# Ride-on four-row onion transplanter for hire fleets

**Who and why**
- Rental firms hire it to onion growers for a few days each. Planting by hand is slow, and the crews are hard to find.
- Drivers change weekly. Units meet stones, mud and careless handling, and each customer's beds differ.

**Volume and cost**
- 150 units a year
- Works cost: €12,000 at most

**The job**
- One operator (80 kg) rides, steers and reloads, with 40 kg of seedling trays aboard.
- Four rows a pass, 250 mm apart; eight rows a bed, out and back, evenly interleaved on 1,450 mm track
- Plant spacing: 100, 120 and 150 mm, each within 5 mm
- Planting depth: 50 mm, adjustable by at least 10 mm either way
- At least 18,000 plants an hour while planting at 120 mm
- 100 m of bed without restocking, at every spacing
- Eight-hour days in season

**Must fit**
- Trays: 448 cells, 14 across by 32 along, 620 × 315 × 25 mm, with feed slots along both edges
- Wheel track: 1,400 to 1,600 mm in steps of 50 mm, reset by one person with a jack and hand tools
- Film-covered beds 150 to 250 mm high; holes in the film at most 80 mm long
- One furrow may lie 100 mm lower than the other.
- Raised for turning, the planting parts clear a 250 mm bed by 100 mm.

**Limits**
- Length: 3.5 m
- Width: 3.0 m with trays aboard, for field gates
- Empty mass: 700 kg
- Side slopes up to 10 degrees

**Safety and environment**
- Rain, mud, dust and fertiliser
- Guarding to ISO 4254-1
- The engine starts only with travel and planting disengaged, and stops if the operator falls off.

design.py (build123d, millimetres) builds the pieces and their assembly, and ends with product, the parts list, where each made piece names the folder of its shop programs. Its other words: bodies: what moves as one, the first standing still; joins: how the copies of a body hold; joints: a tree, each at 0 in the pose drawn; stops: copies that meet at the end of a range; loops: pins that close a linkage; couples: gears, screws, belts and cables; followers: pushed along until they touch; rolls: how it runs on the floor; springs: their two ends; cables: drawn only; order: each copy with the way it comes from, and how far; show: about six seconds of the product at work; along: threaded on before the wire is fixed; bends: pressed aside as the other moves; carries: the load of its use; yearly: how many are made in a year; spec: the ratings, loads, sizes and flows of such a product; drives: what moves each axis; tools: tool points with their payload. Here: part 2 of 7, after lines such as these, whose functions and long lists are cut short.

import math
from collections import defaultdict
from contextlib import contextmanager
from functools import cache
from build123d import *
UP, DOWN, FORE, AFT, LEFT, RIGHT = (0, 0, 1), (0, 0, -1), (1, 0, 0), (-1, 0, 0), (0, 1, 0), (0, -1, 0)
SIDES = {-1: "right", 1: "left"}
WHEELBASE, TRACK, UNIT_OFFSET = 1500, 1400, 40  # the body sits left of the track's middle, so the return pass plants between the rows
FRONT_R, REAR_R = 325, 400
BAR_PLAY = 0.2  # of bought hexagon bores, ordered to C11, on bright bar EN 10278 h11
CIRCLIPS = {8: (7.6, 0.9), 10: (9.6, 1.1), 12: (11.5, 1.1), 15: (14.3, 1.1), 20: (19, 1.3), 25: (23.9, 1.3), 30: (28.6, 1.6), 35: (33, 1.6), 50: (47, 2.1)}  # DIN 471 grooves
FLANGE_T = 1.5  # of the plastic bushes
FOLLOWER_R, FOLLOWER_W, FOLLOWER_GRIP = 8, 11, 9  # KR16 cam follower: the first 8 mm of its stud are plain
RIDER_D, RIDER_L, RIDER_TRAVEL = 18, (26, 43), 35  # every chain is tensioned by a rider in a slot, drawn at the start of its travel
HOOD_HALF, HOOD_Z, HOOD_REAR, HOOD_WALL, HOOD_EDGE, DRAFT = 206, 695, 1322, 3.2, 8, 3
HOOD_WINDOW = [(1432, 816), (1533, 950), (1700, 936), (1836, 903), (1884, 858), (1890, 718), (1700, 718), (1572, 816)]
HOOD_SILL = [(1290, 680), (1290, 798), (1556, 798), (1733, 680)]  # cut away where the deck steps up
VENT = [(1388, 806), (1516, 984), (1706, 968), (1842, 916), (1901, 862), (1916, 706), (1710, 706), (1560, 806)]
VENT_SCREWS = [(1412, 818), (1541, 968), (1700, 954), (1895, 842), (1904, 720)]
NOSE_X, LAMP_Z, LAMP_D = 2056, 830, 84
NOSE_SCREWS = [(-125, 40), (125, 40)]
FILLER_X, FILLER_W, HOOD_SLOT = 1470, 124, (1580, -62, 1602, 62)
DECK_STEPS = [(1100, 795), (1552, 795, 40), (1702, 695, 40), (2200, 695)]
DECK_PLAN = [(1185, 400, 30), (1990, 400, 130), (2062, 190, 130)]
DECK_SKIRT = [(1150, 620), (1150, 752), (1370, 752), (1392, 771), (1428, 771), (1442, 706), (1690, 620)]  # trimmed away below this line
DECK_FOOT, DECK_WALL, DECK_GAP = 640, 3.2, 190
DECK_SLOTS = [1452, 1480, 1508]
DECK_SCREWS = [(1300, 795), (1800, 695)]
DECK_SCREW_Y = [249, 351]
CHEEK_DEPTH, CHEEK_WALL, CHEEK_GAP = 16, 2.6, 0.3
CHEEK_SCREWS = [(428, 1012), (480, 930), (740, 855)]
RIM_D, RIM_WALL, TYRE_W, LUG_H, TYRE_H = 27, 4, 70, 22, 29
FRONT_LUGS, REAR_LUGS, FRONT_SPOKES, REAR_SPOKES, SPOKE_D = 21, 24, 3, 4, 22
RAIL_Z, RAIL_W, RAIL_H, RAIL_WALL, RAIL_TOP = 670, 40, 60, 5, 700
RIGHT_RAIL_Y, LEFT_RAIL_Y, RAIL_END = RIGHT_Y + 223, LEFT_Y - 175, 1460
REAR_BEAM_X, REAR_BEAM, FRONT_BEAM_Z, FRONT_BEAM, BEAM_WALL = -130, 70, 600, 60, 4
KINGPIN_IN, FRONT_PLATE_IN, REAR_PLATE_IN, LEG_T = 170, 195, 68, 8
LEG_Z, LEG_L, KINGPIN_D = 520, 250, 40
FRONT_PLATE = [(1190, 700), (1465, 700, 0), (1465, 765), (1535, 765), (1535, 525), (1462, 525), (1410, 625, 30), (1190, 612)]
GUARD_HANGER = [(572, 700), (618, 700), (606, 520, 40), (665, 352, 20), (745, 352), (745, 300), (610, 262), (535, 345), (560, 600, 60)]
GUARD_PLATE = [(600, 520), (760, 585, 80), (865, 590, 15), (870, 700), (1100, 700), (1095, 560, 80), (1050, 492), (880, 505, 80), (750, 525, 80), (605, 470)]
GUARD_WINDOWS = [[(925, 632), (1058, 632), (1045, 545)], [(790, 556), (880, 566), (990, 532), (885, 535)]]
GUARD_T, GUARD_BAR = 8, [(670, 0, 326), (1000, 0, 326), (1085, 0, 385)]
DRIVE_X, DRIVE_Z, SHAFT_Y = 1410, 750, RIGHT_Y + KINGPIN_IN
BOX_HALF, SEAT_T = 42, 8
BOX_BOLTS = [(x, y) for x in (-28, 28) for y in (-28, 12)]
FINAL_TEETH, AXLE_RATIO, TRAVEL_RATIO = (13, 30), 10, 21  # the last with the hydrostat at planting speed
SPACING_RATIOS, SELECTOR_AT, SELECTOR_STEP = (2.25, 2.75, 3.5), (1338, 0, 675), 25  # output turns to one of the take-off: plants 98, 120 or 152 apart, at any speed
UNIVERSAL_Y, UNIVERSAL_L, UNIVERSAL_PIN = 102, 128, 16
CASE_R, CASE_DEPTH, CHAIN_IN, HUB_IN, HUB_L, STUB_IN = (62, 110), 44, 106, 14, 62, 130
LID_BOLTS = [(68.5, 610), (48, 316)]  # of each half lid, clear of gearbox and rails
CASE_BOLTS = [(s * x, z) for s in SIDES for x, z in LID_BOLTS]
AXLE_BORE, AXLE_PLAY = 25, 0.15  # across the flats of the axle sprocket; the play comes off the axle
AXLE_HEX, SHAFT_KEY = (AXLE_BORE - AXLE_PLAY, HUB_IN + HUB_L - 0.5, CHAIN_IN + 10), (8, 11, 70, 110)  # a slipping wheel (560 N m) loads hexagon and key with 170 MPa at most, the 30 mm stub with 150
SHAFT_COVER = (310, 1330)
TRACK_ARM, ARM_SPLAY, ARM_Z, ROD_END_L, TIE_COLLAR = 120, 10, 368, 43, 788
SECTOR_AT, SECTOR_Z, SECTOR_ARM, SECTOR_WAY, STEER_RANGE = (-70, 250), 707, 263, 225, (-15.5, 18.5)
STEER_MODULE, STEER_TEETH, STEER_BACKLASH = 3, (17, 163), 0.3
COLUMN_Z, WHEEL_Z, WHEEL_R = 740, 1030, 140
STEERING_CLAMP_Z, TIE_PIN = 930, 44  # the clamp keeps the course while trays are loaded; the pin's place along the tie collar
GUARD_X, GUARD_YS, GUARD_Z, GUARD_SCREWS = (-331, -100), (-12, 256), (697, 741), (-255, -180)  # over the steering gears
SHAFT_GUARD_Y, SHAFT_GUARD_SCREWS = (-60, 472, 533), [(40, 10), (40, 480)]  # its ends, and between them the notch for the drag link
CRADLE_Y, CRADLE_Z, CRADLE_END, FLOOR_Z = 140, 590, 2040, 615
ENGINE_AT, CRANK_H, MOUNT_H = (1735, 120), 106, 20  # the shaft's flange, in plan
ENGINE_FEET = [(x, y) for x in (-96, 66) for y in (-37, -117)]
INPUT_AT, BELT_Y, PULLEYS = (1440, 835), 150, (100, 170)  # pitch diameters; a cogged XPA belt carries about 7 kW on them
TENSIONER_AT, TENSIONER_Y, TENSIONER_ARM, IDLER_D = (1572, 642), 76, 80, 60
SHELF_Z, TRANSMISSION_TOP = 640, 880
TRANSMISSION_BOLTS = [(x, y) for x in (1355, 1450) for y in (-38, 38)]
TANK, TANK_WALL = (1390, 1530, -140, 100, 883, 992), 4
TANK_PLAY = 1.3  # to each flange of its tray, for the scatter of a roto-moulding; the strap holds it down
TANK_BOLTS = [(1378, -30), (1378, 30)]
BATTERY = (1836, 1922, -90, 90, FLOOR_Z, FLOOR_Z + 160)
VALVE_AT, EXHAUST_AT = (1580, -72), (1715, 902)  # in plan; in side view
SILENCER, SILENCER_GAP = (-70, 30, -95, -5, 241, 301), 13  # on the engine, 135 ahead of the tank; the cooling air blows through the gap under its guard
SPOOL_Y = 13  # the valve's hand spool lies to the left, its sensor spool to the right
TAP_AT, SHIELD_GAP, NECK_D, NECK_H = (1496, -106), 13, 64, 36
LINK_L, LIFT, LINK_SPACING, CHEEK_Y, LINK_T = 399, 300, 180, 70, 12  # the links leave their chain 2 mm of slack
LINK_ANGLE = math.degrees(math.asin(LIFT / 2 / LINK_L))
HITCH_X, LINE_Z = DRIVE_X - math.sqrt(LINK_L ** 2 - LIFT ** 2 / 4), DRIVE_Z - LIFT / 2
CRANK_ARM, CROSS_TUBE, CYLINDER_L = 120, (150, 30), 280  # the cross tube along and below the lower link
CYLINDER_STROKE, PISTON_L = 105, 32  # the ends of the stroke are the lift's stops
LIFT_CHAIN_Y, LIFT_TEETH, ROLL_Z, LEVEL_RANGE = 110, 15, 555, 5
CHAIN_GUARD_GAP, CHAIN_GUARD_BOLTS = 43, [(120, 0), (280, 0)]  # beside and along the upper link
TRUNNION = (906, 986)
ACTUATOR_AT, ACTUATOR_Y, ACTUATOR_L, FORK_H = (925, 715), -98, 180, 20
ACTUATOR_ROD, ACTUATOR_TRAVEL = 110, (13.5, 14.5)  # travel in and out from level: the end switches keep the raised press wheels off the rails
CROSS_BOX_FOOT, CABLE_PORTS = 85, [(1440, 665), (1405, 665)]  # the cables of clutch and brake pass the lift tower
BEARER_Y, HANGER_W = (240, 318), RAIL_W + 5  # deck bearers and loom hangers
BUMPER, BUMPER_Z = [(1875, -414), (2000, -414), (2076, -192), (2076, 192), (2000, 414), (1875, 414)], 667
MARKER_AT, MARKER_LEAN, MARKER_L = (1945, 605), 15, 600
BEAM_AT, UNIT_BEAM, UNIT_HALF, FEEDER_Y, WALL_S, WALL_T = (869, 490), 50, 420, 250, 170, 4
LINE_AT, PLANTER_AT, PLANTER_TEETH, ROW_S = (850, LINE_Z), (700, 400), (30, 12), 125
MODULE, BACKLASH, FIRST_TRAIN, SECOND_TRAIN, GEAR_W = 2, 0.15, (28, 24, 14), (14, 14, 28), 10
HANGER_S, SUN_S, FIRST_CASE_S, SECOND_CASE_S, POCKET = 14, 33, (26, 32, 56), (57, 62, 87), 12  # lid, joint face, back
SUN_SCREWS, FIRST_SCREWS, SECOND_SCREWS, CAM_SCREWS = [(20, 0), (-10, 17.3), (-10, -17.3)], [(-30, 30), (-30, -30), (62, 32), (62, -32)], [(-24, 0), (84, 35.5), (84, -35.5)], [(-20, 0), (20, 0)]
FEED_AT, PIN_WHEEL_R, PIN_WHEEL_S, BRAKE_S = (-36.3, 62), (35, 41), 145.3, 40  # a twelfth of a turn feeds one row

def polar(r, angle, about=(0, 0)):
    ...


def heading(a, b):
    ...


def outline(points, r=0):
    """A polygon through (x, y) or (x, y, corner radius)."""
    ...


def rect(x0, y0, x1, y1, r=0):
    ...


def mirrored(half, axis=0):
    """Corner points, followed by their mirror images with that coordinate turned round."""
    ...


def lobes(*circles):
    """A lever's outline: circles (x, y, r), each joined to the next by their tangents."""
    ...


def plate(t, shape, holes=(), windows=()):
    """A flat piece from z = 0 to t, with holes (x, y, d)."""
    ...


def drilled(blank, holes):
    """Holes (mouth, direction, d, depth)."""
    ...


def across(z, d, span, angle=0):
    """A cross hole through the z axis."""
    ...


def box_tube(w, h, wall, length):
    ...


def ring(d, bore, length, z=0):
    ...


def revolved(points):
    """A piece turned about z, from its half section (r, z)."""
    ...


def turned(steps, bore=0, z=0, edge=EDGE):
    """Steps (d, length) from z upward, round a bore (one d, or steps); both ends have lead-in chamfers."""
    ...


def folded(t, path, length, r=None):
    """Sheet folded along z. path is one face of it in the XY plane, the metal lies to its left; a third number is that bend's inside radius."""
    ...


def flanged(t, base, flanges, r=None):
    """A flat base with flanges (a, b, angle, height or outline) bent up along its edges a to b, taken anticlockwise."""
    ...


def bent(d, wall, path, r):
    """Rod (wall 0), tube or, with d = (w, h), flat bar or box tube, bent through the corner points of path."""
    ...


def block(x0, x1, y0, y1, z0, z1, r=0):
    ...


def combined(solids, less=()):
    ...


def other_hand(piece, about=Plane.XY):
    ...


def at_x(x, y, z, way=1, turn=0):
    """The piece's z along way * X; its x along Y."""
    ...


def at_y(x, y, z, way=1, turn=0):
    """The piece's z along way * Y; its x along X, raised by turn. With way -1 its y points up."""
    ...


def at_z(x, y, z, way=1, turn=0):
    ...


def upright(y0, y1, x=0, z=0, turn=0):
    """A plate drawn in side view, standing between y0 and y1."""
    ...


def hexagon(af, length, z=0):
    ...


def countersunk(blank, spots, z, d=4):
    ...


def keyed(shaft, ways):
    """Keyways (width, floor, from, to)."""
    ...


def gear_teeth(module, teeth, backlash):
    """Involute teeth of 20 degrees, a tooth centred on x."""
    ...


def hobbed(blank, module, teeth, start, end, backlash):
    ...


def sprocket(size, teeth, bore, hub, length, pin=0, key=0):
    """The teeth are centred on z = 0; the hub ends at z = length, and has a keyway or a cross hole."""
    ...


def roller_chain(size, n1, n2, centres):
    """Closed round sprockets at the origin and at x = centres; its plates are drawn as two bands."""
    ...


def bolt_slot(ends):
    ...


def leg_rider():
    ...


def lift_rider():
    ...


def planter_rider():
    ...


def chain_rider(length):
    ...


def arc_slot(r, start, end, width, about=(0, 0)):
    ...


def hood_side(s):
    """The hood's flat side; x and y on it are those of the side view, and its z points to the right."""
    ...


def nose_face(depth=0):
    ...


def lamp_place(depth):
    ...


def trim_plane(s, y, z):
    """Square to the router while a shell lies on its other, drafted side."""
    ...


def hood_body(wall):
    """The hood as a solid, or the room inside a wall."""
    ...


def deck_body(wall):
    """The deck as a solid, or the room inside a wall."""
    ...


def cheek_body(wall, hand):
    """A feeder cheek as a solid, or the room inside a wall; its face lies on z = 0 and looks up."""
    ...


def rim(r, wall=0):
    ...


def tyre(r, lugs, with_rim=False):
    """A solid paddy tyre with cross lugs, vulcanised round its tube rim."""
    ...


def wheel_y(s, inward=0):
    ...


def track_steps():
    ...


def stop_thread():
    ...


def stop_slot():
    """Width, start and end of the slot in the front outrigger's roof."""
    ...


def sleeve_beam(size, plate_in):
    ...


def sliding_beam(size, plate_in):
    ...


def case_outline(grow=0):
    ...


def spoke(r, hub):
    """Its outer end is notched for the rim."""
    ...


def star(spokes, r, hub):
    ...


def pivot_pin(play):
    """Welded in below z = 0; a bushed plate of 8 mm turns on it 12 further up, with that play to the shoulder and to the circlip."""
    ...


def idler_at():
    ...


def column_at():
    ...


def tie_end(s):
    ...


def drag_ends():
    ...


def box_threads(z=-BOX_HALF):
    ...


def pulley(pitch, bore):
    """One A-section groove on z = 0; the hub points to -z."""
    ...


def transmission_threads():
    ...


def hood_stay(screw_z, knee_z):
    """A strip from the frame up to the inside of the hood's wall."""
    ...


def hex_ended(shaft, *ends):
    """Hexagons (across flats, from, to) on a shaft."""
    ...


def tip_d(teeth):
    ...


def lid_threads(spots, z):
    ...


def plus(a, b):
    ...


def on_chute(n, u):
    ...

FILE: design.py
# -------------------- pieces --------------------
@cache
def make_cam_follower():
    return turned([(6, 16), (11, 0.6), (2 * FOLLOWER_R, FOLLOWER_W - 0.6)], z=-16)


@cache
def make_follower_spacer():
    return ring(12, 6.2, 3)


@cache
def make_bearing_boss():
    return turned([(50, 4), (56, 12)], [(36, 4), (41.98, 12)], -4)  # seat of a 6004 bearing


@cache
def make_leg_boss():
    return turned([(70, 4), (76, 16)], [(54, 4), (61.98, 16)], -4)  # seat of a 6206 bearing


@cache
def make_hood():
    with BuildPart() as hood:
        add(hood_body(0))
        add(hood_body(HOOD_WALL), mode=Mode.SUBTRACT)
        split(bisect_by=Plane.YZ.offset(HOOD_REAR))
        for plane, depth, shapes in hood_cuts():
            with BuildSketch(plane):
                add(shapes)
            extrude(amount=-depth, mode=Mode.SUBTRACT)
    return drilled(hood.part, hood_holes())


def hood_cuts():
    """What the router takes out: (plane, depth, outlines)."""
    sides = [(trim_plane(s, HOOD_HALF + 3, HOOD_Z), 40, [outline([(x, -s * (z - HOOD_Z)) for x, z in shape], 8) for shape in (HOOD_WINDOW, HOOD_SILL)]) for s in (1, -1)]
    top = (Plane.XY.offset(1056), 50, [rect(HOOD_REAR - 20, -FILLER_W / 2, FILLER_X + FILLER_W / 2, FILLER_W / 2, 50), rect(*HOOD_SLOT, 8)])
    return [top, *sides]


def hood_holes():
    spots = [(hood_side(s) * Pos(x, z, -s), (0, 0, s)) for s in (-1, 1) for x, z in VENT_SCREWS] + [(nose_face(-1) * Pos(y, z), (0, 0, -1)) for y, z in NOSE_SCREWS]
    return [(tuple(p.position), tuple((p * Pos(way)).position - p.position), 5.5, HOOD_WALL + 4) for p, way in spots] + [(tuple(lamp_place(-1).position), axis_of(nose_face(), DOWN), 17, HOOD_WALL + 8)]


@cache
def make_deck():
    with BuildPart() as deck:
        add(deck_body(0))
        add(deck_body(DECK_WALL), mode=Mode.SUBTRACT)
        for plane, depth, shapes in deck_cuts():
            with BuildSketch(plane):
                add(shapes)
            extrude(amount=-depth, mode=Mode.SUBTRACT)
    return drilled(deck.part, deck_holes())


def deck_cuts():
    rear, half = DECK_PLAN[0][:2]
    slots = [rect(x - 9, s * 242, x + 9, s * 374, 8) for x in DECK_SLOTS for s in (-1, 1)]
    sides = [(trim_plane(s, half + 6, DECK_FOOT), 50, [outline([(x, -s * (z - DECK_FOOT)) for x, z in DECK_SKIRT], 8)]) for s in (1, -1)]
    back = (Plane(Pos(rear - 6, 0, DECK_FOOT) * Rot(0, -DRAFT, 0) * at_x(0, 0, 0, -1)), 32, [outline([(y, DECK_FOOT - z) for y, z in mirrored([(half - 25, DECK_SKIRT[0][1]), (half - 25, DECK_SKIRT[1][1]), (DECK_GAP, DECK_SKIRT[1][1]), (DECK_GAP, 820)])], 8)])
    return [(Plane.XY.offset(802), 115, [outline(mirrored([(rear - 20, DECK_GAP), (1886, DECK_GAP, 3), (1886, 204), (1925, 204)], 1), 7), *slots]), *sides, back]


def deck_holes():
    return [((x, s * y, z), (0, 0, -1), 6.6, DECK_WALL + 2) for x, z in DECK_SCREWS for y in DECK_SCREW_Y for s in (-1, 1)]


@cache
def make_right_cheek():
    return drilled(combined([cheek_body(0, 1)], [cheek_body(CHEEK_WALL, 1)]), [((x, z, 0), (0, 0, -1), 5.5, 4) for x, z in CHEEK_SCREWS] + [((*on_chute(*FEED_AT), 0), (0, 0, -1), 17, 4)])


@cache
def make_left_cheek():
    return other_hand(make_right_cheek(), Plane.XZ)


@cache
def make_front_tyre():
    return tyre(FRONT_R, FRONT_LUGS)


@cache
def make_rear_tyre():
    return tyre(REAR_R, REAR_LUGS)


@cache
def make_rear_beam():
    return sleeve_beam(REAR_BEAM, REAR_PLATE_IN)


@cache
def make_front_beam():
    return drilled(sleeve_beam(FRONT_BEAM, FRONT_PLATE_IN), stop_thread())


@cache
def make_rear_outrigger():
    return sliding_beam(REAR_BEAM - 10, REAR_PLATE_IN)


@cache
def make_front_outrigger():
    size, (w, start, end) = FRONT_BEAM - 10, stop_slot()
    return combined([sliding_beam(size, FRONT_PLATE_IN)], [upright(0, size / 2) * plate(6, lobes((0, start + w / 2, w / 2), (0, end - w / 2, w / 2)))])


@cache
def make_clamp_boss():
    return turned([(30, 16)], 12)


@cache
def make_left_rail():
    return drilled(box_tube(RAIL_W, RAIL_H, RAIL_WALL, RAIL_END - REAR_BEAM_X - REAR_BEAM / 2), left_rail_hole())


def left_rail_hole():
    x, y = SHAFT_GUARD_SCREWS[1]
    return [((y - LEFT_RAIL_Y, RAIL_H / 2, x - REAR_BEAM_X - REAR_BEAM / 2), RIGHT, 6, RAIL_WALL)]


@cache
def make_right_rail():
    return drilled(box_tube(RAIL_W, RAIL_H, RAIL_WALL, RAIL_END - REAR_BEAM_X - REAR_BEAM / 2 + 5), rail_holes())


def cover_screws():
    return [SHAFT_COVER[0] + 40, sum(SHAFT_COVER) / 2, SHAFT_COVER[1] - 40]


def rail_holes():
    return [((0, RAIL_H / 2, x - REAR_BEAM_X - REAR_BEAM / 2 + 5), RIGHT, 6, RAIL_WALL) for x in cover_screws()]


@cache
def make_side_shaft_cover():
    inner = RIGHT_RAIL_Y - SHAFT_Y
    cover = folded(2, [(-36, 722), (-36, 806, 34), (36, 806, 34), (36, RAIL_TOP), (inner + 14, RAIL_TOP)], SHAFT_COVER[1] - SHAFT_COVER[0])
    return drilled(cover, [((inner, RAIL_TOP, x - SHAFT_COVER[0]), LEFT, 7, 2) for x in cover_screws()])


@cache
def make_front_leg_plate():
    return plate(LEG_T, outline(FRONT_PLATE, 8), [(1432, 668, 28)])


@cache
def make_front_leg():
    return turned([(50, LEG_L)], [(44, 32), (42, LEG_L - 64), (44, 32)])


@cache
def make_guard_hanger():
    return plate(GUARD_T, outline(GUARD_HANGER, 6), [(598, 310, 12), (590, 610, 12)], [outline([(585, 470), (625, 360), (572, 360)], 8)])


@cache
def make_guard_plate():
    return plate(GUARD_T, outline(GUARD_PLATE, 6), windows=[outline(w, 4) for w in GUARD_WINDOWS] + [outline(GUARD_HANGER, 6)])


@cache
def make_guard_bar():
    return bent(34, 4, GUARD_BAR, 100)


@cache
def make_guard_plug():
    return turned([(26.08, 12), (33, 3)], z=-12)


@cache
def make_gearbox_seat():
    return plate(SEAT_T, rect(-45, -45, 45, 65, 6), [(x, y, 9) for x, y in BOX_BOLTS])


@cache
def make_rear_leg_plate():
    with BuildSketch() as shape:
        add(case_outline(8))
        add(outline([(0, 760), (-220, 760, 8), (-220, 700, 8), (-175, 622, 8), (0, 540)]))
    return plate(LEG_T, shape.sketch, [(0, DRIVE_Z, 70.3), (0, REAR_R, 74.3), *[(x, z, 6) for x, z in CASE_BOLTS]], [bolt_slot(leg_rider())])


@cache
def make_chain_case_wall():
    with BuildSketch() as half:
        add(case_outline())
        add(case_outline(-3), mode=Mode.SUBTRACT)
        add(rect(-200, 0, 0.25, 900), mode=Mode.SUBTRACT)
    return plate(CASE_DEPTH, half.sketch)


@cache
def make_chain_case_lid():
    """One of two halves, which come off with the shafts in place."""
    with BuildSketch() as half:
        add(case_outline())
        add(rect(-200, 0, 0.25, 900), mode=Mode.SUBTRACT)
    return plate(3, half.sketch, [(0, DRIVE_Z, 38), *[(x, z, 6.6) for x, z in LID_BOLTS]])


@cache
def make_lid_spacer():
    return ring(12, 7, CASE_DEPTH)


@cache
def make_hub_housing():
    return turned([(62, 3), (61, 2.1), (62, LEG_T - 5.1), (70, HUB_L - LEG_T)], [(51.98, 15), (45, HUB_L - 37), (51.98, 22)])  # two 6205 bearings, a 30 x 52 seal, and the dust cap's groove


@cache
def make_axle_housing():
    return turned([(74, LEG_T), (80, HUB_L - LEG_T)], [(61.98, 16), (55, HUB_L - 39), (61.98, 23)])  # two 6206 bearings and a 35 x 62 seal


@cache
def make_rear_axle():
    return hex_ended(drilled(turned([(35, HUB_IN + 7 + 48), (30, CHAIN_IN + 5 - HUB_IN - 7), CIRCLIPS[25], (24.8, 3.7)], z=-48), [across(-32, 10, 36)]), AXLE_HEX)


@cache
def make_rear_hub():
    return drilled(turned([(60, 60)], 35.05, -48), [across(-32, 10, 61)])


@cache
def make_rear_rim():
    return rim(REAR_R, RIM_WALL)


@cache
def make_front_rim():
    return rim(FRONT_R, RIM_WALL)


@cache
def make_rear_spoke():
    return spoke(REAR_R, 60)


@cache
def make_front_spoke():
    return spoke(FRONT_R, 70)


@cache
def make_rear_gusset():
    return star(REAR_SPOKES, 130, 60)


@cache
def make_front_gusset():
    return star(FRONT_SPOKES, 170, 70)


@cache
def make_axle_sprocket():
    hub = CHAIN_IN - HUB_IN - HUB_L
    return combined([sprocket("10B", FINAL_TEETH[1], 24, 60, hub)], [ring(62, 40, 2, hub - 2), hexagon(AXLE_BORE, 100, -50)])


@cache
def make_leg_sprocket():
    return combined([sprocket("10B", FINAL_TEETH[0], 30, 48, CHAIN_IN - REAR_PLATE_IN, key=8)], [ring(50, 40, 2, CHAIN_IN - REAR_PLATE_IN - 2)])


@cache
def make_leg_chain():
    return roller_chain("10B", *FINAL_TEETH, DRIVE_Z - REAR_R)


@cache
def make_chain_rider():
    return chain_rider(RIDER_L[0])


@cache
def make_long_chain_rider():
    return chain_rider(RIDER_L[1])


@cache
def make_axle_gearbox():
    case = [block(-BOX_HALF, BOX_HALF, -BOX_HALF, BOX_HALF, -BOX_HALF, 0, 6), upright(-BOX_HALF + 2, BOX_HALF - 2) * plate(2 * BOX_HALF - 4, outline([(-66, -40), (215, -40), (215, 62), (90, 78), (-66, 62)], 26))]
    case += [at_x(x, 0, 0) * ring(d, 0, length) for x, d, length in ((100, 92, 14), (190, 92, 14), (200, 62, 60))]
    room = [at_y(0, -50, 0) * ring(36.1, 0, 100), at_y(0, -26, 0) * ring(50, 0, 52), at_x(0, 0, 0) * ring(20.1, 0, 270), at_x(0, 0, 0) * ring(40, 0, 60)]
    return drilled(combined(case, room), box_threads())


AXLE_BOX, CORNER_BOX = "bevel-planetary axle gearbox 10:1 with differential and cable-worked lock, 400 N m", "bevel gearbox 1:1, hollow hexagon input, 60 N m"


@cache
def make_axle_gearbox_input():
    return drilled(turned([(38, 35.7), (20, 240.2)], z=24.1), [across(285, 6, 21)])


@cache
def make_axle_gearbox_stub():
    return keyed(turned([(30, 3.4), CIRCLIPS[30], (30, 59), (36, KINGPIN_IN - CHAIN_IN - 5 - 25.8), (48, 25.3)], z=47), [SHAFT_KEY])


@cache
def make_axle_gearbox_sleeve():
    return combined([turned([(48, 25.3), (36, 320)], z=0.5)], [hexagon(22 + BAR_PLAY, 310, 40)])


@cache
def make_rear_cross_shaft():
    return hexagon(22, wheel_y(1) - SHAFT_Y - 60 - STUB_IN, STUB_IN)


@cache
def make_cross_shaft_stub():
    return keyed(turned([(30, 3.4), CIRCLIPS[30], (30, 59), (36, STUB_IN - CHAIN_IN - 5)], z=47), [SHAFT_KEY])


@cache
def make_corner_gearbox():
    room = [at_y(0, -50, 0) * ring(32.1, 0, 100), at_y(0, -15, 0) * ring(42, 0, 30), at_x(0, 0, 0, -1) * ring(20.1, 0, 80), at_x(0, 0, 0, -1) * ring(29, 0, 36)]
    return drilled(combined([block(-BOX_HALF, BOX_HALF, -BOX_HALF, BOX_HALF, -BOX_HALF, BOX_HALF, 8), at_x(0, 0, 0, -1) * ring(56, 0, 70)], room), box_threads())


@cache
def make_corner_gearbox_sleeve():
    return combined([turned([(32, BOX_HALF - 14.8), (40, 29.6), (32, 270)], z=-BOX_HALF)], [hexagon(19 + BAR_PLAY, 400, -50)])


@cache
def make_corner_gearbox_output():
    return drilled(turned([(28, 15.7), (20, 74.2)], z=20.1), [across(95, 6, 21)])


@cache
def make_front_cross_shaft():
    return drilled(hexagon(19, 390), [across(30 - UNIVERSAL_PIN, 6, 20, 90)])  # 105 stays in the gearbox's sleeve at the widest track


@cache
def make_output_shaft():
    return drilled(hexagon(19, UNIVERSAL_Y, 30), [across(z, 6, 20, 90) for z in (61, UNIVERSAL_Y + UNIVERSAL_PIN)])


@cache
def make_universal_joint():
    """It takes up the outrigger's play; drawn straight and in one piece."""
    half = [(40, 36), (26, 8)]
    body = combined([turned([*half, (40, UNIVERSAL_L - 88), *half[::-1]])], [hexagon(19 + BAR_PLAY, 31, z) for z in (0, UNIVERSAL_L - 31)])
    return drilled(body, [across(z, 6, 41, 90) for z in (UNIVERSAL_PIN, UNIVERSAL_L - UNIVERSAL_PIN)])


@cache
def make_side_shaft():
    length = DRIVE_X - 75 - 265
    return drilled(ring(30, 20.4, length), [across(20, 6, 31), across(length - 20, 6, 31)])


@cache
def make_kingpin():
    shoulder = LEG_Z - FLANGE_T - 0.1
    with BuildPart() as pin:
        add(turned([(50, shoulder - 292), (KINGPIN_D, LEG_L + 2 * FLANGE_T + 0.2 + 32)], z=292))
        fillet(pin.edges().filter_by(GeomType.CIRCLE).sort_by_distance((0, 0, shoulder))[0], 1.5)
    return drilled(pin.part, [across(FRONT_R, 34, 52), across(LEG_Z + LEG_L + 23, 8, KINGPIN_D + 1)])


@cache
def make_stub_axle():
    return turned([(25, 3.7), CIRCLIPS[25], (25, HUB_L - 7), (30, 10), (34, KINGPIN_IN + 30 - HUB_L / 2 - 3)], z=-HUB_L / 2 - 5)


@cache
def make_dust_cap():
    return revolved([(0, 14), (26, 14), (33, 6), (33, -7), (31.4, -7), (31, -5), (30.55, -3.8), (31, -3.1), (31, 0), (29, 0), (29, 5), (24, 12), (0, 12)])


@cache
def make_kingpin_cap():
    return drilled(turned([(62, 44)], KINGPIN_D + 0.05, edge=1), [across(23 - FLANGE_T - 0.1, 8, 63)])


@cache
def make_track_arm():
    return plate(10, lobes((0, 0, 36), (TRACK_ARM / 2, 0, 16), (TRACK_ARM, 0, 15)), [(0, 0, 50.3), (TRACK_ARM, 0, 10.2)])


@cache
def make_steering_arm():
    return plate(10, lobes((0, 0, 42), (TRACK_ARM, 0, 20)), [(0, 0, 62.3)])


@cache
def make_steering_post():
    length = LEG_Z + LEG_L + 4 - SECTOR_Z - 22
    return turned([(15, 3), (26, length - 3)], [(10, 22), (0, length - 22)])


@cache
def make_rod_end():
    with BuildPart() as eye:
        Cylinder(13, 10.5)
        add(at_x(11, 0, 0) * turned([(10, 6), (13.8, ROD_END_L - 17)]))
        add(revolved([(0, -7), (6.5, -7), (9.55, -2), (9.55, 2), (6.5, 7), (0, 7)]), mode=Mode.SUBTRACT)
    return drilled(eye.part, [((ROD_END_L, 0, 0), AFT, 10, 20)])


@cache
def make_rod_end_ball():
    return revolved([(5.02, -7), (6.45, -7), (9.5, -2), (9.5, 2), (6.45, 7), (5.02, 7)])


def drag_length():
    return round(math.dist(*drag_ends())) - 2 * (ROD_END_L - 17)


@cache
def make_drag_link():
    return ring(25, 19, drag_length() - 60)  # it buckles at 10.7 kN, a blow of 7.5 kN on a tyre


@cache
def make_drag_link_end():
    return turned([(10, 27), (18.9, 21)])


@cache
def make_tie_rod():
    first = tie_end(1)[1] - tie_end(-1)[1] - 2 * (ROD_END_L - 17) - TIE_COLLAR - TIE_PIN
    return drilled(turned([(10, 27), (20, 556)]), [across(first + out, 8.2, 21) for out in track_steps()])


@cache
def make_tie_tube_end():
    return turned([(10, 27), (20.4, 41)])


@cache
def make_tie_tube():
    return ring(26.9, 20.5, 760)


@cache
def make_tie_collar():
    return drilled(turned([(40, 58)], 20.2), [((21, 0, 22), AFT, 10, 21), across(TIE_PIN, 8.2, 41)])


@cache
def make_tie_rod_guard():
    return plate(8, outline([(1472, 570), (1528, 570), (1530, 510, 30), (1605, 415, 8), (1570, 408, 8), (1472, 510, 40)]))


@cache
def make_steering_sector():
    with BuildSketch() as shape:
        add(gear_teeth(STEER_MODULE, STEER_TEETH[1], STEER_BACKLASH), rotation=SECTOR_WAY)
        tooth = 360 / STEER_TEETH[1]
        add(outline([(0, 0), polar(300, SECTOR_WAY - 10.5 * tooth), polar(300, SECTOR_WAY + 9.5 * tooth)]), mode=Mode.INTERSECT)
        add(lobes((*polar(110, SECTOR_WAY), 48), (0, 0, 34), (0, SECTOR_ARM, 15)))
    return plate(8, shape.sketch, [(0, 0, 23), (0, SECTOR_ARM, 9.96)], [arc_slot(100, SECTOR_WAY - STEER_RANGE[1], SECTOR_WAY - STEER_RANGE[0], 12.4)])


@cache
def make_drag_link_pin():
    return turned([(15, 1.2), (10, 22.1), CIRCLIPS[10], (10, 2.8)], z=-1.2, edge=0.3)


@cache
def make_steering_idler():
    return plate(8, gear_teeth(STEER_MODULE, STEER_TEETH[0], STEER_BACKLASH), [(0, 0, 23)])  # with it, the wheels turn the way the hand wheel does


@cache
def make_idler_bracket():
    reach = round(REAR_BEAM_X - REAR_BEAM / 2 - idler_at()[0], 1)
    return plate(10, outline([(reach, -26), (reach, 36), (-22, 22, 15), (-22, -22, 15)]), [(0, 0, 20.2)])


@cache
def make_sector_bracket():
    return plate(10, outline([(-25, -45), (28, -24, 15), (28, 24, 15), (-25, 45)]), [(0, 0, 20.2)])


@cache
def make_sector_pin():
    return pivot_pin(0.2)


@cache
def make_stop_peg():
    return ring(12, 0, 20)


@cache
def make_steering_pinion():
    return hobbed(drilled(turned([(STEER_MODULE * (STEER_TEETH[0] + 2), 16), (36, 19.3)], 20.03), [across(26, 6, 37)]), STEER_MODULE, STEER_TEETH[0], 0, 16, STEER_BACKLASH)


@cache
def make_steering_shaft():
    return drilled(turned([(20, WHEEL_Z - SECTOR_Z + 4)]), [across(26, 6, 21), across(WHEEL_Z - SECTOR_Z - 30, 6, 21)])


@cache
def make_steering_column():
    length = WHEEL_Z - 47 - COLUMN_Z
    return drilled(turned([(34, length)], [(23, 16), (22, length - 32), (23, 16)], edge=0.3), column_thread())


def column_thread():
    return [((0, -17, STEERING_CLAMP_Z - COLUMN_Z), LEFT, 10, 9)]


@cache
def make_column_bracket():
    x, beam = column_at()[0] + 17, REAR_BEAM_X - REAR_BEAM / 2
    return plate(10, outline([(beam, 640), (beam, 695), (x - 55, 695, 6), (x - 55, 745, 6), (x - 34, 745), (x - 34, 830), (x - 100, 770, 20), (x - 100, 640, 30)]))


@cache
def make_steering_guard_side():
    beam, (low, high) = REAR_BEAM_X - REAR_BEAM / 2, GUARD_Z
    return drilled(plate(8, outline([(beam, 660), (beam, high), (GUARD_X[0] + 0.5, high, 4), (GUARD_X[0] + 0.5, low, 4)])), guard_side_threads())


@cache
def make_steering_guard():
    (x0, x1), (low, high), end = GUARD_X, GUARD_Z, GUARD_YS[1] + 4
    cover = folded(1.5, [(x0, low), (x0, high), (x1, high)], end - GUARD_YS[0] + 4)
    notch = upright(high - 1, high + 3, column_at()[0], end - column_at()[1]) * plate(4, lobes((0, 0, 18), (0, 60, 18)))
    return drilled(combined([cover], [notch]), [((x, high, end - y), LEFT, 4.5, 2) for x in GUARD_SCREWS for y in GUARD_YS])


@cache
def make_cross_shaft_guard():
    start, notch, end = SHAFT_GUARD_Y
    cover = folded(1.5, [(-24, 722), (-24, 774, 22), (24, 774, 22), (24, RAIL_TOP), (50, RAIL_TOP)], end - start)
    return drilled(combined([cover], [block(-30, x, RAIL_TOP - 1, 738, 0, end - y) for x, y in ((31, notch), (60, SHAFT_GUARD_SCREWS[1][1] + 10))]), [((x, RAIL_TOP, end - y), LEFT, 7, 2) for x, y in SHAFT_GUARD_SCREWS])


@cache
def make_guard_arm():
    x, y = SHAFT_GUARD_SCREWS[0]
    return plate(8, rect(REAR_BEAM_X + REAR_BEAM / 2, y - 15, x + 12, y + 15), [(x, y, 6)])


def guard_side_threads():
    return [((x, GUARD_Z[1], 4), RIGHT, 4, 14) for x in GUARD_SCREWS]


@cache
def make_steering_wheel():
    with BuildPart() as wheel:
        Torus(WHEEL_R, 11, rotation=(0, 0, 60))
        add(turned([(40, 53)], [(20.05, 46), (0, 7)], -45.3))
        with PolarLocations(WHEEL_R / 2 + 7, 3):
            Box(WHEEL_R - 14, 22, 8)
    return drilled(wheel.part, [across(-34, 6, 41)])


@cache
def make_cradle_rail():
    return box_tube(40, 40, 4, CRADLE_END - WHEELBASE - FRONT_BEAM / 2)


@cache
def make_engine_floor():
    holes = [(x, y, 6) for x, y in floor_threads()]
    slots = [lobes(*[(ENGINE_AT[0] + x + shift, ENGINE_AT[1] + y, 4.3) for shift in (-8, 8)]) for x, y in ENGINE_FEET]  # the engine slides forward to tighten the belt
    return plate(5, rect(WHEELBASE + FRONT_BEAM / 2, -CRADLE_Y - 8, 2000, CRADLE_Y + 8, 5), holes, slots)


def floor_threads():
    return [((BATTERY[0] + BATTERY[1]) / 2, s * (BATTERY[3] + 19)) for s in (-1, 1)] + [(VALVE_AT[0] + x, VALVE_AT[1]) for x in (0, 60)]


@cache
def make_lift_tower():
    beam, low = WHEELBASE - FRONT_BEAM / 2, DRIVE_Z - LINK_SPACING
    shape = outline([(beam, low - 36), (beam, 630, 0), (beam + 55, 630, 0), (beam + 55, 660), (DRIVE_X + 36, DRIVE_Z + 36), (DRIVE_X - 36, DRIVE_Z + 36), (1330, 660), (1330, 622), (DRIVE_X - 36, low - 36)], 12)
    return plate(8, shape, [(DRIVE_X, z, 35.2) for z in (DRIVE_Z, low)] + [(*at, 14) for at in CABLE_PORTS])


@cache
def make_transmission_shelf():
    return plate(10, rect(1335, -CHEEK_Y, WHEELBASE, CHEEK_Y), [(x, y, 11) for x, y in TRANSMISSION_BOLTS])


@cache
def make_pivot_sleeve():
    return turned([(42, 2), (35, 8 + FLANGE_T + LINK_T + 0.6), CIRCLIPS[35], (35, 3.3)], 24, -2)


@cache
def make_cylinder_lug():
    x, z = cylinder_ends()[0]
    shape = outline([(1475, 570), (1530, 570), (1530, 610), (x + 40, 610), (x + 34, z - 32, 28), (x - 32, z - 32, 28), (x - 32, z + 55, 20), (1600, 535, 60), (1475, 545, 10)])
    return plate(8, shape, [(x, z, 20.3)])


def cylinder_ends():
    x, z = polar(CRANK_ARM, LINK_ANGLE - 90, (DRIVE_X, DRIVE_Z - LINK_SPACING))
    return (x + CYLINDER_L, z), (x, z)


@cache
def make_bumper():
    return bent((20, 50), 3, [(x, y, 0) for x, y in BUMPER], 144)


@cache
def make_bumper_stay():
    return plate(6, outline([(1985, 574, 4), (2045, 574, 10), (2084, 615, 10), (2084, 642), (2068, 642), (2068, 634), (2020, 634, 6), (1985, 606, 4)]))


@cache
def make_nose_beam():
    return box_tube(40, 40, 3, 2 * CRADLE_Y - 40)


@cache
def make_stand_socket():
    return drilled(box_tube(40, 40, 3, 90), [across(25, 10.5, 40)])


@cache
def make_tow_lug():
    return plate(8, outline([(1995, 570), (2045, 570), (2075, 500, 20), (2060, 455, 20), (2015, 455, 20)]), [(2042, 487, 20.3)])


@cache
def make_deck_arm():
    return drilled(box_tube(30, 30, 2, 160), [across(y - 220, 6.6, 30, 90) for y in DECK_SCREW_Y])


def bearer_path():
    (x0, high), (x1, low) = [(x - 4.2, z - DECK_WALL - 10.6) for x, z, _ in DECK_STEPS[1:3]]
    return [(DECK_SCREWS[0][0] + 15, high, 0), (x0, high, 0), (x1, low, 0), (DECK_SCREWS[1][0] - 21, low, 0)]


@cache
def make_deck_bearer():
    return bent((20, 20), 2, bearer_path(), 60)  # under the treads, for a foot's weight


def hanger_path():
    return [(0, s * HANGER_W / 2, z) for s, z in ((-1, RAIL_Z), (-1, 608), (1, 608), (1, RAIL_Z))]


@cache
def make_loom_hanger():
    return bent(5, 0, hanger_path(), 10)  # the loom is tied to it


@cache
def make_weld_nut():
    return combined([hexagon(10, 4)], [ring(5, 0, 4)])


@cache
def make_front_deck_stay():
    return plate(6, outline([(160, 574), (160, 606), (215, 650, 10), (215, 688, 3), (330, 688, 3), (330, 660, 6), (200, 574, 20)]))


@cache
def make_rear_deck_stay():
    return plate(10, outline([(1525, 630), (1525, 645, 5), (1345, 742, 30), (1315, 785), (1315, 765 - DECK_WALL), (1285, 765 - DECK_WALL), (1300, 712, 20), (1470, 600), (1470, 630)]))

@cache
def make_front_hood_stay():
    return hood_stay(VENT_SCREWS[4][1], VENT_SCREWS[4][1] - 21)


@cache
def make_rear_hood_stay():
    return hood_stay(VENT_SCREWS[1][1], FLOOR_Z + 10)


def vent_panel(port):
    with BuildSketch() as slots:
        for z, x0, x1 in ((732, 1712, 1876), (752, 1684, 1876), (772, 1658, 1876), (792, 1632, 1874), (812, 1606, 1874), (832, 1466, 1872), (852, 1482, 1868), (872, 1496, 1850), (892, 1512, 1820), (912, 1526, 1750)):
            if port and abs(z - EXHAUST_AT[1]) < 35:
                x1 = EXHAUST_AT[0] - 30
            count = round((x1 - x0) / 85)
            with Locations(*[(x0 + (x1 - x0) * (k + 0.5) / count, z) for k in range(count)]):
                SlotOverall((x1 - x0) / count - 6, 11)
    return plate(1, outline(VENT, 10), [(x, z, 5.5) for x, z in VENT_SCREWS] + [(*EXHAUST_AT, 44)] * port, [slots.sketch])


@cache
def make_vent_panel():
    return vent_panel(False)


@cache
def make_exhaust_panel():
    return vent_panel(True)  # on the left: the tail pipe blows through its port


@cache
def make_nose_panel():
    lamp = LAMP_Z - HOOD_Z
    return plate(2, outline(mirrored([(148, 8, 5), (143, 76, 16), (56, 82, 20), (52, lamp + 52, 49)])), [(0, lamp, 17), *[(y, z, 5.5) for y, z in NOSE_SCREWS]])


@cache
def make_lamp():
    return revolved([(4, -22), (8, -22), (8, 0), (LAMP_D / 2 + 8, 0), (LAMP_D / 2 + 6, 20), (LAMP_D / 2 + 1, 24), (LAMP_D / 2 - 4, 24), (LAMP_D / 2 - 4, 14), (4, 14)])


@cache
def make_lamp_lens():
    return revolved([(0, 14), (LAMP_D / 2 - 4, 14), (LAMP_D / 2 - 4, 24), (28, 28), (14, 30.5), (0, 31)])


@cache
def make_lamp_nut():
    return combined([hexagon(24, 8)], [ring(16, 0, 8)])


@cache
def make_marker_lug():
    return plate(5, lobes((1892, BUMPER_Z, 18), (*MARKER_AT, 16)), [(*MARKER_AT, 9)])


@cache
def make_marker_eye():
    return turned([(26, 16)], 9)


@cache
def make_marker_rod():
    return ring(12, 9, MARKER_L - 40)


@cache
def make_marker_tip():
    return turned([(22, 110)], 11.92, edge=2)


ENGINE, TRANSMISSION = "air-cooled petrol motor 224 cc, 5 kW, 15 N m, governed 3600 rpm, shaft 20 mm, electric start only, plain fan cover, charging coil 12 V 10 A with regulator", "hydrostatic transmission 10 cc with reduction gearbox, neutral detent, cable-worked wet brake and bypass, and ground-speed take-off with three spacing gears, dog clutch and 90 N m slip clutch"


@cache
def make_engine():
    barrel = Plane((0, -65, CRANK_H), x_dir=(0, 1, 0), z_dir=(-math.cos(math.radians(25)), 0, math.sin(math.radians(25)))).location
    with BuildPart() as engine:
        add(plate(15, rect(-111, -127, 81, -23, 8), [(x, y, 9) for x, y in ENGINE_FEET]))
        add(upright(-127, -7) * plate(120, outline([(-75, 14), (48, 14), (48, 55), (75, 80, 10), (75, 184, 18), (-75, 184, 18)])))  # crankcase
        with Locations(barrel):
            Cylinder(42, 145, align=(Align.CENTER, Align.CENTER, Align.MIN))
            with Locations(*[(0, 0, 92 + 8 * k) for k in range(7)]):
                Box(106, 100, 2.5)  # cooling fins
            with Locations((0, 0, 160)):
                Box(96, 84, 34)  # head
        add(at_y(0, -8, CRANK_H) * ring(124, 0, 8))
        add(at_y(40, -120, 205) * ring(62, 0, 105))  # starter motor
        add(bent(28, 0, [(-130, -45, 180), (-130, -45, 270), (SILENCER[0] + 5, -45, 270)], 30))  # exhaust pipe
        add(block(*SILENCER, 12))
        add(exhaust_port(-6) * ring(22, 19, 40))
        add(at_y(0, -62, CRANK_H) * turned([(94, 32), (20.1, 31)]), mode=Mode.SUBTRACT)
    return engine.part


def exhaust_port(y):
    return at_y(EXHAUST_AT[0] - ENGINE_AT[0], y, EXHAUST_AT[1] - FLOOR_Z - MOUNT_H)


@cache
def make_engine_cowl():
    return combined([upright(-205, -127, 0, CRANK_H) * plate(78, lobes((0, 0, 98), (-120, 56, 55))), block(-185, -75, -215, -127, 205, 316, 14)])


@cache
def make_silencer_guard():
    x0, x1, y0, y1, z0, z1 = SILENCER
    shell = lambda gap, past: block(x0 - gap, x1 + gap, y0 - past, y1 + gap, z0 - past, z1 + gap)
    guard = combined([shell(SILENCER_GAP + 1, 0)], [shell(SILENCER_GAP, 1), exhaust_port(0) * ring(32, 0, 20), at_x(x0 - 20, -45, 270) * ring(38, 0, 20)])
    return combined([guard, *[Pos(x, (y0 + y1) / 2, z1) * ring(10, 0, SILENCER_GAP + 4) for x in (x0 + 20, x1 - 20)]])


@cache
def make_tail_pipe():
    return turned([(30, 14), (25, 96)], 22, edge=0.3)  # it ends 30 outside the hood


@cache
def make_fan_cover():
    with BuildPart() as cover:
        add(revolved([(0, 0), (80, 0), (74, 38), (64, 45), (0, 45)]))
        with PolarLocations(46, 10), Locations((0, 0, 45)):
            Box(28, 9, 12, mode=Mode.SUBTRACT)
    return cover.part


@cache
def make_crankshaft():
    return combined([pulley_shaft(ENGINE_AT[1] - 40), ring(90, 0, 31.6, ENGINE_AT[1] - 61.8)])


def pulley_shaft(start):
    length = BELT_Y + 9 - start
    return keyed(turned([(20, length)], [(0, length - 20), (8, 20)], start), [(6, 6.5, BELT_Y - 22, BELT_Y + 3)])


@cache
def make_engine_pulley():
    return pulley(PULLEYS[0], 20)


@cache
def make_input_pulley():
    return pulley(PULLEYS[1], 20)


@cache
def make_pulley_washer():
    return ring(30, 8.4, 3)


@cache
def make_drive_belt():
    centres = math.dist(INPUT_AT, (ENGINE_AT[0], FLOOR_Z + MOUNT_H + CRANK_H))
    run = lambda grow: lobes((0, 0, PULLEYS[1] / 2 + grow), (centres, 0, PULLEYS[0] / 2 + grow))
    with BuildPart() as belt:
        with BuildSketch(Plane.XZ):
            add(outline(mirrored([(-PULLEYS[1] / 2 - 3, 6.48), (-PULLEYS[1] / 2 + 5, 3.75)], 1)))
        sweep(path=run(0).face().outer_wire())
    return belt.part


@cache
def make_belt_tensioner():
    reach = BELT_Y - TENSIONER_Y
    arm = Pos(0, 0, reach - 23) * plate(6, lobes((0, 0, 17), (TENSIONER_ARM, 0, 11)))
    return combined([turned([(35, reach - 22)], [(8, 18), (0, reach - 40)]), arm, Pos(TENSIONER_ARM, 0, reach - 18) * turned([(16, 2.8), (10, 30.4), (16, 5)])])


@cache
def make_tension_roller():
    return turned([(IDLER_D, 30)], 10.1, -15, 1)


@cache
def make_tensioner_lug():
    x, z = TENSIONER_AT
    return plate(8, outline([(x - 30, FLOOR_Z), (x + 30, FLOOR_Z), (x + 18, z + 20, 12), (x - 18, z + 20, 12)]), [(x, z, 9)])


TENSIONER = "rubber-sprung belt tensioner, arm 80, 80 N, with back roller 60 x 30"


def tensioner_turn():
    """The arm's direction when its roller touches the back of the belt's slack run."""
    crank = (ENGINE_AT[0], FLOOR_Z + MOUNT_H + CRANK_H)
    out = heading(INPUT_AT, crank) - math.degrees(math.acos((PULLEYS[1] - PULLEYS[0]) / 2 / math.dist(INPUT_AT, crank)))
    pivot = math.dist(INPUT_AT, TENSIONER_AT) * math.cos(math.radians(heading(INPUT_AT, TENSIONER_AT) - out))
    return out + 90 + math.degrees(math.asin((pivot - PULLEYS[1] / 2 - 3 - IDLER_D / 2) / TENSIONER_ARM))


@cache
def make_engine_mount():
    return turned([(8, 20), (40, MOUNT_H)], [(0, MOUNT_H + 9), (8, 11)], -20)


@cache
def make_transmission():
    side = outline([(1338, SHELF_Z), (1492, SHELF_Z), (1492, TRANSMISSION_TOP, 10), (1362, TRANSMISSION_TOP, 4), (1338, 800, 30)])
    ribs = [block(1345, 1497, -48, 48, z, z + 4) for z in range(690, 860, 20)]
    room = [at_y(DRIVE_X, -60, DRIVE_Z) * ring(36.1, 0, 120), at_y(DRIVE_X, -20, DRIVE_Z) * ring(124, 0, 40), at_y(INPUT_AT[0], -20, INPUT_AT[1]) * turned([(64, 40), (20.1, 45)])]
    return drilled(combined([upright(-55, 55) * plate(110, side), *ribs], room), transmission_threads() + [(SELECTOR_AT, FORE, 14.1, 14)])


@cache
def make_transmission_input():
    return combined([pulley_shaft(0), ring(60, 0, 39.6, -19.8)])


@cache
def make_transmission_output():
    return drilled(combined([turned([(120, 19.7), (36, 47.7)], [(20.1, 10), (0, 57.4)], 0.1)], [hexagon(19 + BAR_PLAY, 45, 29.5)]), [across(61, 6, 37, 90)])


@cache
def make_transmission_take_off():
    return drilled(turned([(20, 10), (120, 19.8), (36, 47.7)], [(0, 39.5), (20.03, 38)], -10), [across(61, 6, 37)])


@cache
def make_spacing_selector():
    return combined([turned([(14, 14), (26, 14)], z=-13.8), Pos(0, 0, 8) * plate(6, lobes((0, 0, 12), (0, 95, 7))), Pos(0, 95, 13) * turned([(12, 6), (22, 26)], edge=2)])


@cache
def make_gear_pump():
    return combined([plate(10, lobes((-38, 0, 11), (0, 0, 32), (38, 0, 11)), [(-38, 0, 9), (38, 0, 9)]), block(-27, 27, -32, 32, 10, 85, 12)])


@cache
def make_lift_valve():
    return combined([plate(50, rect(-15, -25, 75, 25, 4), [(0, 0, 6.6), (60, 0, 6.6)]), *[at_x(75, s * SPOOL_Y, 25) * ring(22, 0, 35) for s in SIDES]])  # the caps of both spools' return springs


def tank_body(wall):
    with BuildPart() as body:
        add(block(*[v + wall * (-1) ** k for k, v in enumerate(TANK)]))
        fillet(body.edges(), 22 - wall)
        with Locations((FILLER_X, 0, TANK[5] - 10)):
            Cone(NECK_D / 2 + 2 - wall, NECK_D / 2 - wall, NECK_H + 10 - wall, align=(Align.CENTER, Align.CENTER, Align.MIN))
        for z, r in ((TANK[5] - wall, 4 + wall), (TANK[5] + NECK_H - wall, 6.5 - wall)):
            fillet([edge for edge in body.edges() if edge.is_closed and edge.length > 100 and abs(edge.center().Z - z) < 0.1], r)
    return body.part


def tank_holes():
    return [((FILLER_X, 0, TANK[5] + NECK_H + 1), DOWN, 42, 22), ((*TAP_AT, TANK[4] - 1), UP, 10.2, 10)]


@cache
def make_fuel_tank():
    return drilled(combined([tank_body(0)], [tank_body(TANK_WALL)]), tank_holes())


@cache
def make_fuel_cap():
    return revolved([(0, 18), (34, 18), (38, 14), (38, 0), (21, 0), (21, -TANK_WALL), (21.6, -TANK_WALL - 0.3), (21.6, -6), (20.4, -12), (17, -12), (17, 8), (0, 8)])


@cache
def make_fuel_tap():
    return combined([turned([(16, 20), (10, 20)], z=-24), hexagon(19, 4, -4), block(-8, 8, -2, 2, -34, -23)])


@cache
def make_tap_seal():
    return ring(19, 10, 2)


def strap_bolts():
    return [(TANK[0] + 32, y) for y in (TANK[2] - 20, TANK[3] + 20)]


@cache
def make_tank_tray():
    x0, x1, y0, y1 = TANK[0] + 3 - TANK_PLAY, TANK[1] - 3 + TANK_PLAY, TANK[2] - 32, TANK[3] + 32
    x2 = x1 + SHIELD_GAP
    shape = outline([(1364, -45, 6), (x0, -45), (x0, y0, 6), (x0 + 60, y0, 6), (x1, TANK[2]), (x1, -4), (x2, -4), (x2, TANK[3]), (x0 + 60, y1, 6), (x0, y1, 6), (x0, 45), (1364, 45, 6)])
    base = plate(3, shape, [(x, y, 9) for x, y in TANK_BOLTS] + [(x, y, 6.6) for x, y in strap_bolts()] + [(*TAP_AT, 28)])
    return flanged(3, base, [((x1, -130), (x1, -30), 90, 26), ((x2, 0), (x2, 96), 90, 100), ((x0, -60), (x0, -115), 90, 26)])  # the tall flange stands off the tank and shields it from the exhaust pipe


@cache
def make_tank_strap():
    y0, y1, z0, z1 = TANK[2] - 0.5, TANK[3] + 0.5, *TANK[4:]
    return drilled(folded(1.5, [(y0 - 30, z0), (y0, z0), (y0, z1, 22), (y1, z1, 22), (y1, z0), (y1 + 30, z0)], 20), [((y, z0, 10), LEFT, 6.6, 2) for _, y in strap_bolts()])


@cache
def make_battery():
    return combined([block(*BATTERY, 4), *[at_z(BATTERY[0] + 15, y, BATTERY[5]) * ring(12, 0, 10) for y in (-65, 65)]])


@cache
def make_pole_clamp():
    return combined([block(-12, 12, -16, 16, 0, 20, 4)], [ring(12, 0, 10)])


BATTERY_STRAP = mirrored([(-BATTERY[3] - 29, FLOOR_Z + 1, 12.5), (-BATTERY[3] - 2, FLOOR_Z + 1, 12.5), (-BATTERY[3] - 2, BATTERY[5] + 1.3, 12.5)])
FORK = mirrored([(-12, FORK_H + 9, 12), (-12, 1.5, 12)])


@cache
def make_battery_strap():
    return drilled(bent((2, 25), 0, BATTERY_STRAP, 3), [((y, FLOOR_Z, 12.5), LEFT, 6.6, 2) for _, y in floor_threads()[:2]])


@cache
def make_upper_link():
    with BuildSketch() as shape:
        add(lobes((0, 0, 30), (LINK_L, 0, 30)))
        add(outline([(LINK_L / 2 + x, *rest) for x, *rest in mirrored([(70, 25), (16, 62, 12)])]))
    return plate(LINK_T, shape.sketch, [(0, 0, 39), (LINK_L, 0, 39), *[(*at, 6) for at in CHAIN_GUARD_BOLTS]], [bolt_slot(lift_rider())])


@cache
def make_lift_chain_guard():
    front, rear, half = -30, LINK_L + 40, 40
    web = plate(1.5, outline([(front, -half), (rear, -half), (rear, half), (front, half, 20)]), [(*at, 6.6) for at in CHAIN_GUARD_BOLTS])
    return flanged(1.5, web, [((front, -half), (rear - 3, -half), 90, 40), ((rear, 3 - half), (rear, half), 90, 40)])


@cache
def make_guard_spacer():
    return ring(12, 7, CHAIN_GUARD_GAP)


@cache
def make_lower_link():
    return plate(LINK_T, lobes((0, 0, 31), (*CROSS_TUBE, 42), (LINK_L, 0, 30)), [(0, 0, 39), (LINK_L, 0, 39)])


@cache
def make_link_tube():
    return ring(48.3, 38.3, 2 * (CHEEK_Y + 8.3 + FLANGE_T))


@cache
def make_lift_crank():
    return plate(8, lobes((*CROSS_TUBE, 40), (0, CRANK_ARM, 24)), [(*CROSS_TUBE, 48.6), (0, CRANK_ARM, 20.3)])


@cache
def make_cylinder_pin():
    return turned([(27, 4), (20, 42.2), CIRCLIPS[20], (20, 4)], z=-25)


@cache
def make_cylinder_barrel():
    floor = 26
    gland = floor + PISTON_L + CYLINDER_STROKE
    tube = at_x(20, 0, 0) * revolved([(0, 0), (12, 0), (12, 18), (25, 18), (25, 209), (12.55, 209), (12.55, gland), (20, gland), (20, floor), (0, floor)])
    return combined([upright(-12.5, 12.5) * plate(25, lobes((0, 0, 20), (24, 0, 15)), [(0, 0, 20.2)]), tube, *[at_z(x, 0, 22) * ring(21, 0, 13) for x in (52, 180)]])


@cache
def make_cylinder_rod():
    return combined([upright(-12.5, 12.5) * plate(25, lobes((0, 0, 20), (-16, 0, 15)), [(0, 0, 20.2)]), at_x(-22, 0, 0, -1) * turned([(24.9, 165), (39.9, PISTON_L)])])


@cache
def make_hitch_plate():
    low = LINE_Z - LINK_SPACING
    shape = outline([(908, 738), (945, 738), (975, 645, 30), (HITCH_X + 45, 636), (HITCH_X + 36, low - 34), (HITCH_X - 36, low - 34), (908, 485)], 8)
    return plate(8, shape, [(HITCH_X, z, 35.2) for z in (LINE_Z, low)])


@cache
def make_hitch_bulkhead():
    return plate(8, rect(-CHEEK_Y, -55, CHEEK_Y, 55), [(0, 0, 72.3)])


@cache
def make_cross_box_seat():
    return plate(8, rect(-44, -CHEEK_Y, 44, CHEEK_Y), [(x, y, 9) for x, y in cross_box_bolts()])


def cross_box_bolts():
    """The hitch's gearbox takes the lift chain's pull on all four; the unit's stands on its beam by the first two."""
    return [(x, y) for x in (30, -30) for y in (-30, 30)]


@cache
def make_trunnion_housing():
    return turned([(72, TRUNNION[1] - TRUNNION[0])], 55)


@cache
def make_trunnion():
    return turned([(50, TRUNNION[1] - TRUNNION[0] + 14), CIRCLIPS[50], (50, 4.9)], 24)


CROSS_BOX = "right-angle crossed helical gearbox 1:1, hollow shafts 20, 90 N m"


@cache
def make_cross_gearbox():
    room = turned([(32.1, 35), (46, 30), (32.1, 35)], z=-50)
    case = combined([block(-BOX_HALF, BOX_HALF, -BOX_HALF, BOX_HALF, -CROSS_BOX_FOOT, 40, 8)], [at_y(0, 0, 0) * room, at_x(0, 0, ROLL_Z - LINE_Z) * room, block(-8, 8, -8, 8, -30, -15)])
    return drilled(case, [((x, y, -CROSS_BOX_FOOT), UP, 8, 16) for x, y in cross_box_bolts()])


@cache
def make_cross_gearbox_upper_shaft():
    return helical_sleeve()


@cache
def make_cross_gearbox_lower_shaft():
    return helical_sleeve()


def helical_sleeve():
    return drilled(turned([(32, BOX_HALF - 14.8), (44.8, 29.6), (32, BOX_HALF - 14.8 + 12)], 20.03, -BOX_HALF), [across(BOX_HALF + 6, 6, 33)])


@cache
def make_take_off_shaft():
    return drilled(turned([(20, LIFT_CHAIN_Y + 23 - 30)], z=30), [across(61, 6, 21), across(LIFT_CHAIN_Y + 16, 6, 21)])


@cache
def make_hitch_shaft():
    return drilled(turned([(20, LIFT_CHAIN_Y + 23 + 40)], z=-40), [across(BOX_HALF + 6, 6, 21), across(LIFT_CHAIN_Y + 16, 6, 21)])


@cache
def make_lift_sprocket():
    return sprocket("08B", LIFT_TEETH, 20.03, 40, 22, pin=6)


@cache
def make_lift_chain():
    return roller_chain("08B", LIFT_TEETH, LIFT_TEETH, LINK_L)


@cache
def make_actuator_fork():
    return drilled(bent((3, 24), 0, FORK, 4.5), [((-14, FORK_H, 12), FORE, 6.2, 28)])


@cache
def make_level_actuator():
    parts = [block(-10, 10, -10, 10, -10, 14, 3), Pos(0, 0, 13) * plate(30, lobes((0, 0, 20), (0, 38, 20))), ring(33, 0, 125, 13), Pos(0, 38) * ring(38, 0, 100, 13)]
    return drilled(combined(parts, [ring(20.1, 0, 100, ACTUATOR_L - ACTUATOR_ROD - ACTUATOR_TRAVEL[0])]), [across(0, 6.2, 22)])


@cache
def make_level_actuator_rod():
    return drilled(turned([(20, ACTUATOR_ROD + 10)], z=-ACTUATOR_ROD), [across(0, 6.2, 22)])


@cache
def make_planter_hanger():
    rear, top = BEAM_AT[0] - UNIT_BEAM / 2, BEAM_AT[1] + UNIT_BEAM / 2
    with BuildSketch() as shape:
        add(lobes((*PLANTER_AT, 52), (*LINE_AT, 40)))
        add(outline([plus(PLANTER_AT, (28, -38)), (rear, top - 45), (rear, top), (rear + 42, top), (rear + 42, LINE_Z), (800, 560)]))
    return plate(4, shape.sketch, [(*PLANTER_AT, 50.2), (*LINE_AT, 50.2)], [bolt_slot(planter_rider())])


@cache
def make_planter_boss():
    return drilled(turned([(50, 4), (62, SUN_S - HANGER_S - 4)], [(26, 10), (31.99, 9)], HANGER_S), lid_threads(SUN_SCREWS, SUN_S))  # seat of a 6002 bearing, land of a 62 x 72 seal


PLANTER_HEXES, PLANTER_NECK = [(12, 36, 56.1), (12, -56.1, -36)], (14, 16.1)  # a jammed beak (36 N m at the slip clutch's setting) presses the case with 95 MPa


@cache
def make_planter_shaft():
    end = [(11.95, 2.9), CIRCLIPS[12], PLANTER_NECK]
    return hex_ended(drilled(turned([*end, (15.01, 72), *end[::-1]], z=-56.1), [across(7.5, 5, 16)]), *PLANTER_HEXES)


@cache
def make_sun_gear():
    return countersunk(hobbed(turned([(tip_d(FIRST_TRAIN[0]), GEAR_W)], 22), MODULE, FIRST_TRAIN[0], 0, GEAR_W, BACKLASH), SUN_SCREWS, GEAR_W)


@cache
def make_large_idler():
    return hobbed(turned([(18, 1.2), (tip_d(FIRST_TRAIN[1]), POCKET - 1.6)], 8.05), MODULE, FIRST_TRAIN[1], 0, POCKET, BACKLASH)


@cache
def make_small_idler():
    return hobbed(turned([(tip_d(SECOND_TRAIN[1]), POCKET - 0.4)], 8.05), MODULE, SECOND_TRAIN[1], 0, POCKET, BACKLASH)


SLEEVE_HEX, PINION_HEX, OUTPUT_HEX = (17, 24.8, 29.8), (10, -36, -30.2), (12, 29.8, 34.6)  # screws clamp the last two; 100 N on the beak press the holder with 90 MPa


@cache
def make_planet_sleeve():
    return hex_ended(hobbed(turned([(tip_d(FIRST_TRAIN[2]), GEAR_W), (20, SLEEVE_HEX[2] - GEAR_W)], 12.05), MODULE, FIRST_TRAIN[2], 0, GEAR_W, BACKLASH), SLEEVE_HEX)


@cache
def make_fixed_pinion():
    blank = turned([(12, -PINION_HEX[1]), (tip_d(SECOND_TRAIN[0]), GEAR_W), (12, 14)], [(5, 16), (0, GEAR_W - 2 - PINION_HEX[1])], PINION_HEX[1])
    return hex_ended(hobbed(blank, MODULE, SECOND_TRAIN[0], 0, GEAR_W, BACKLASH), PINION_HEX)
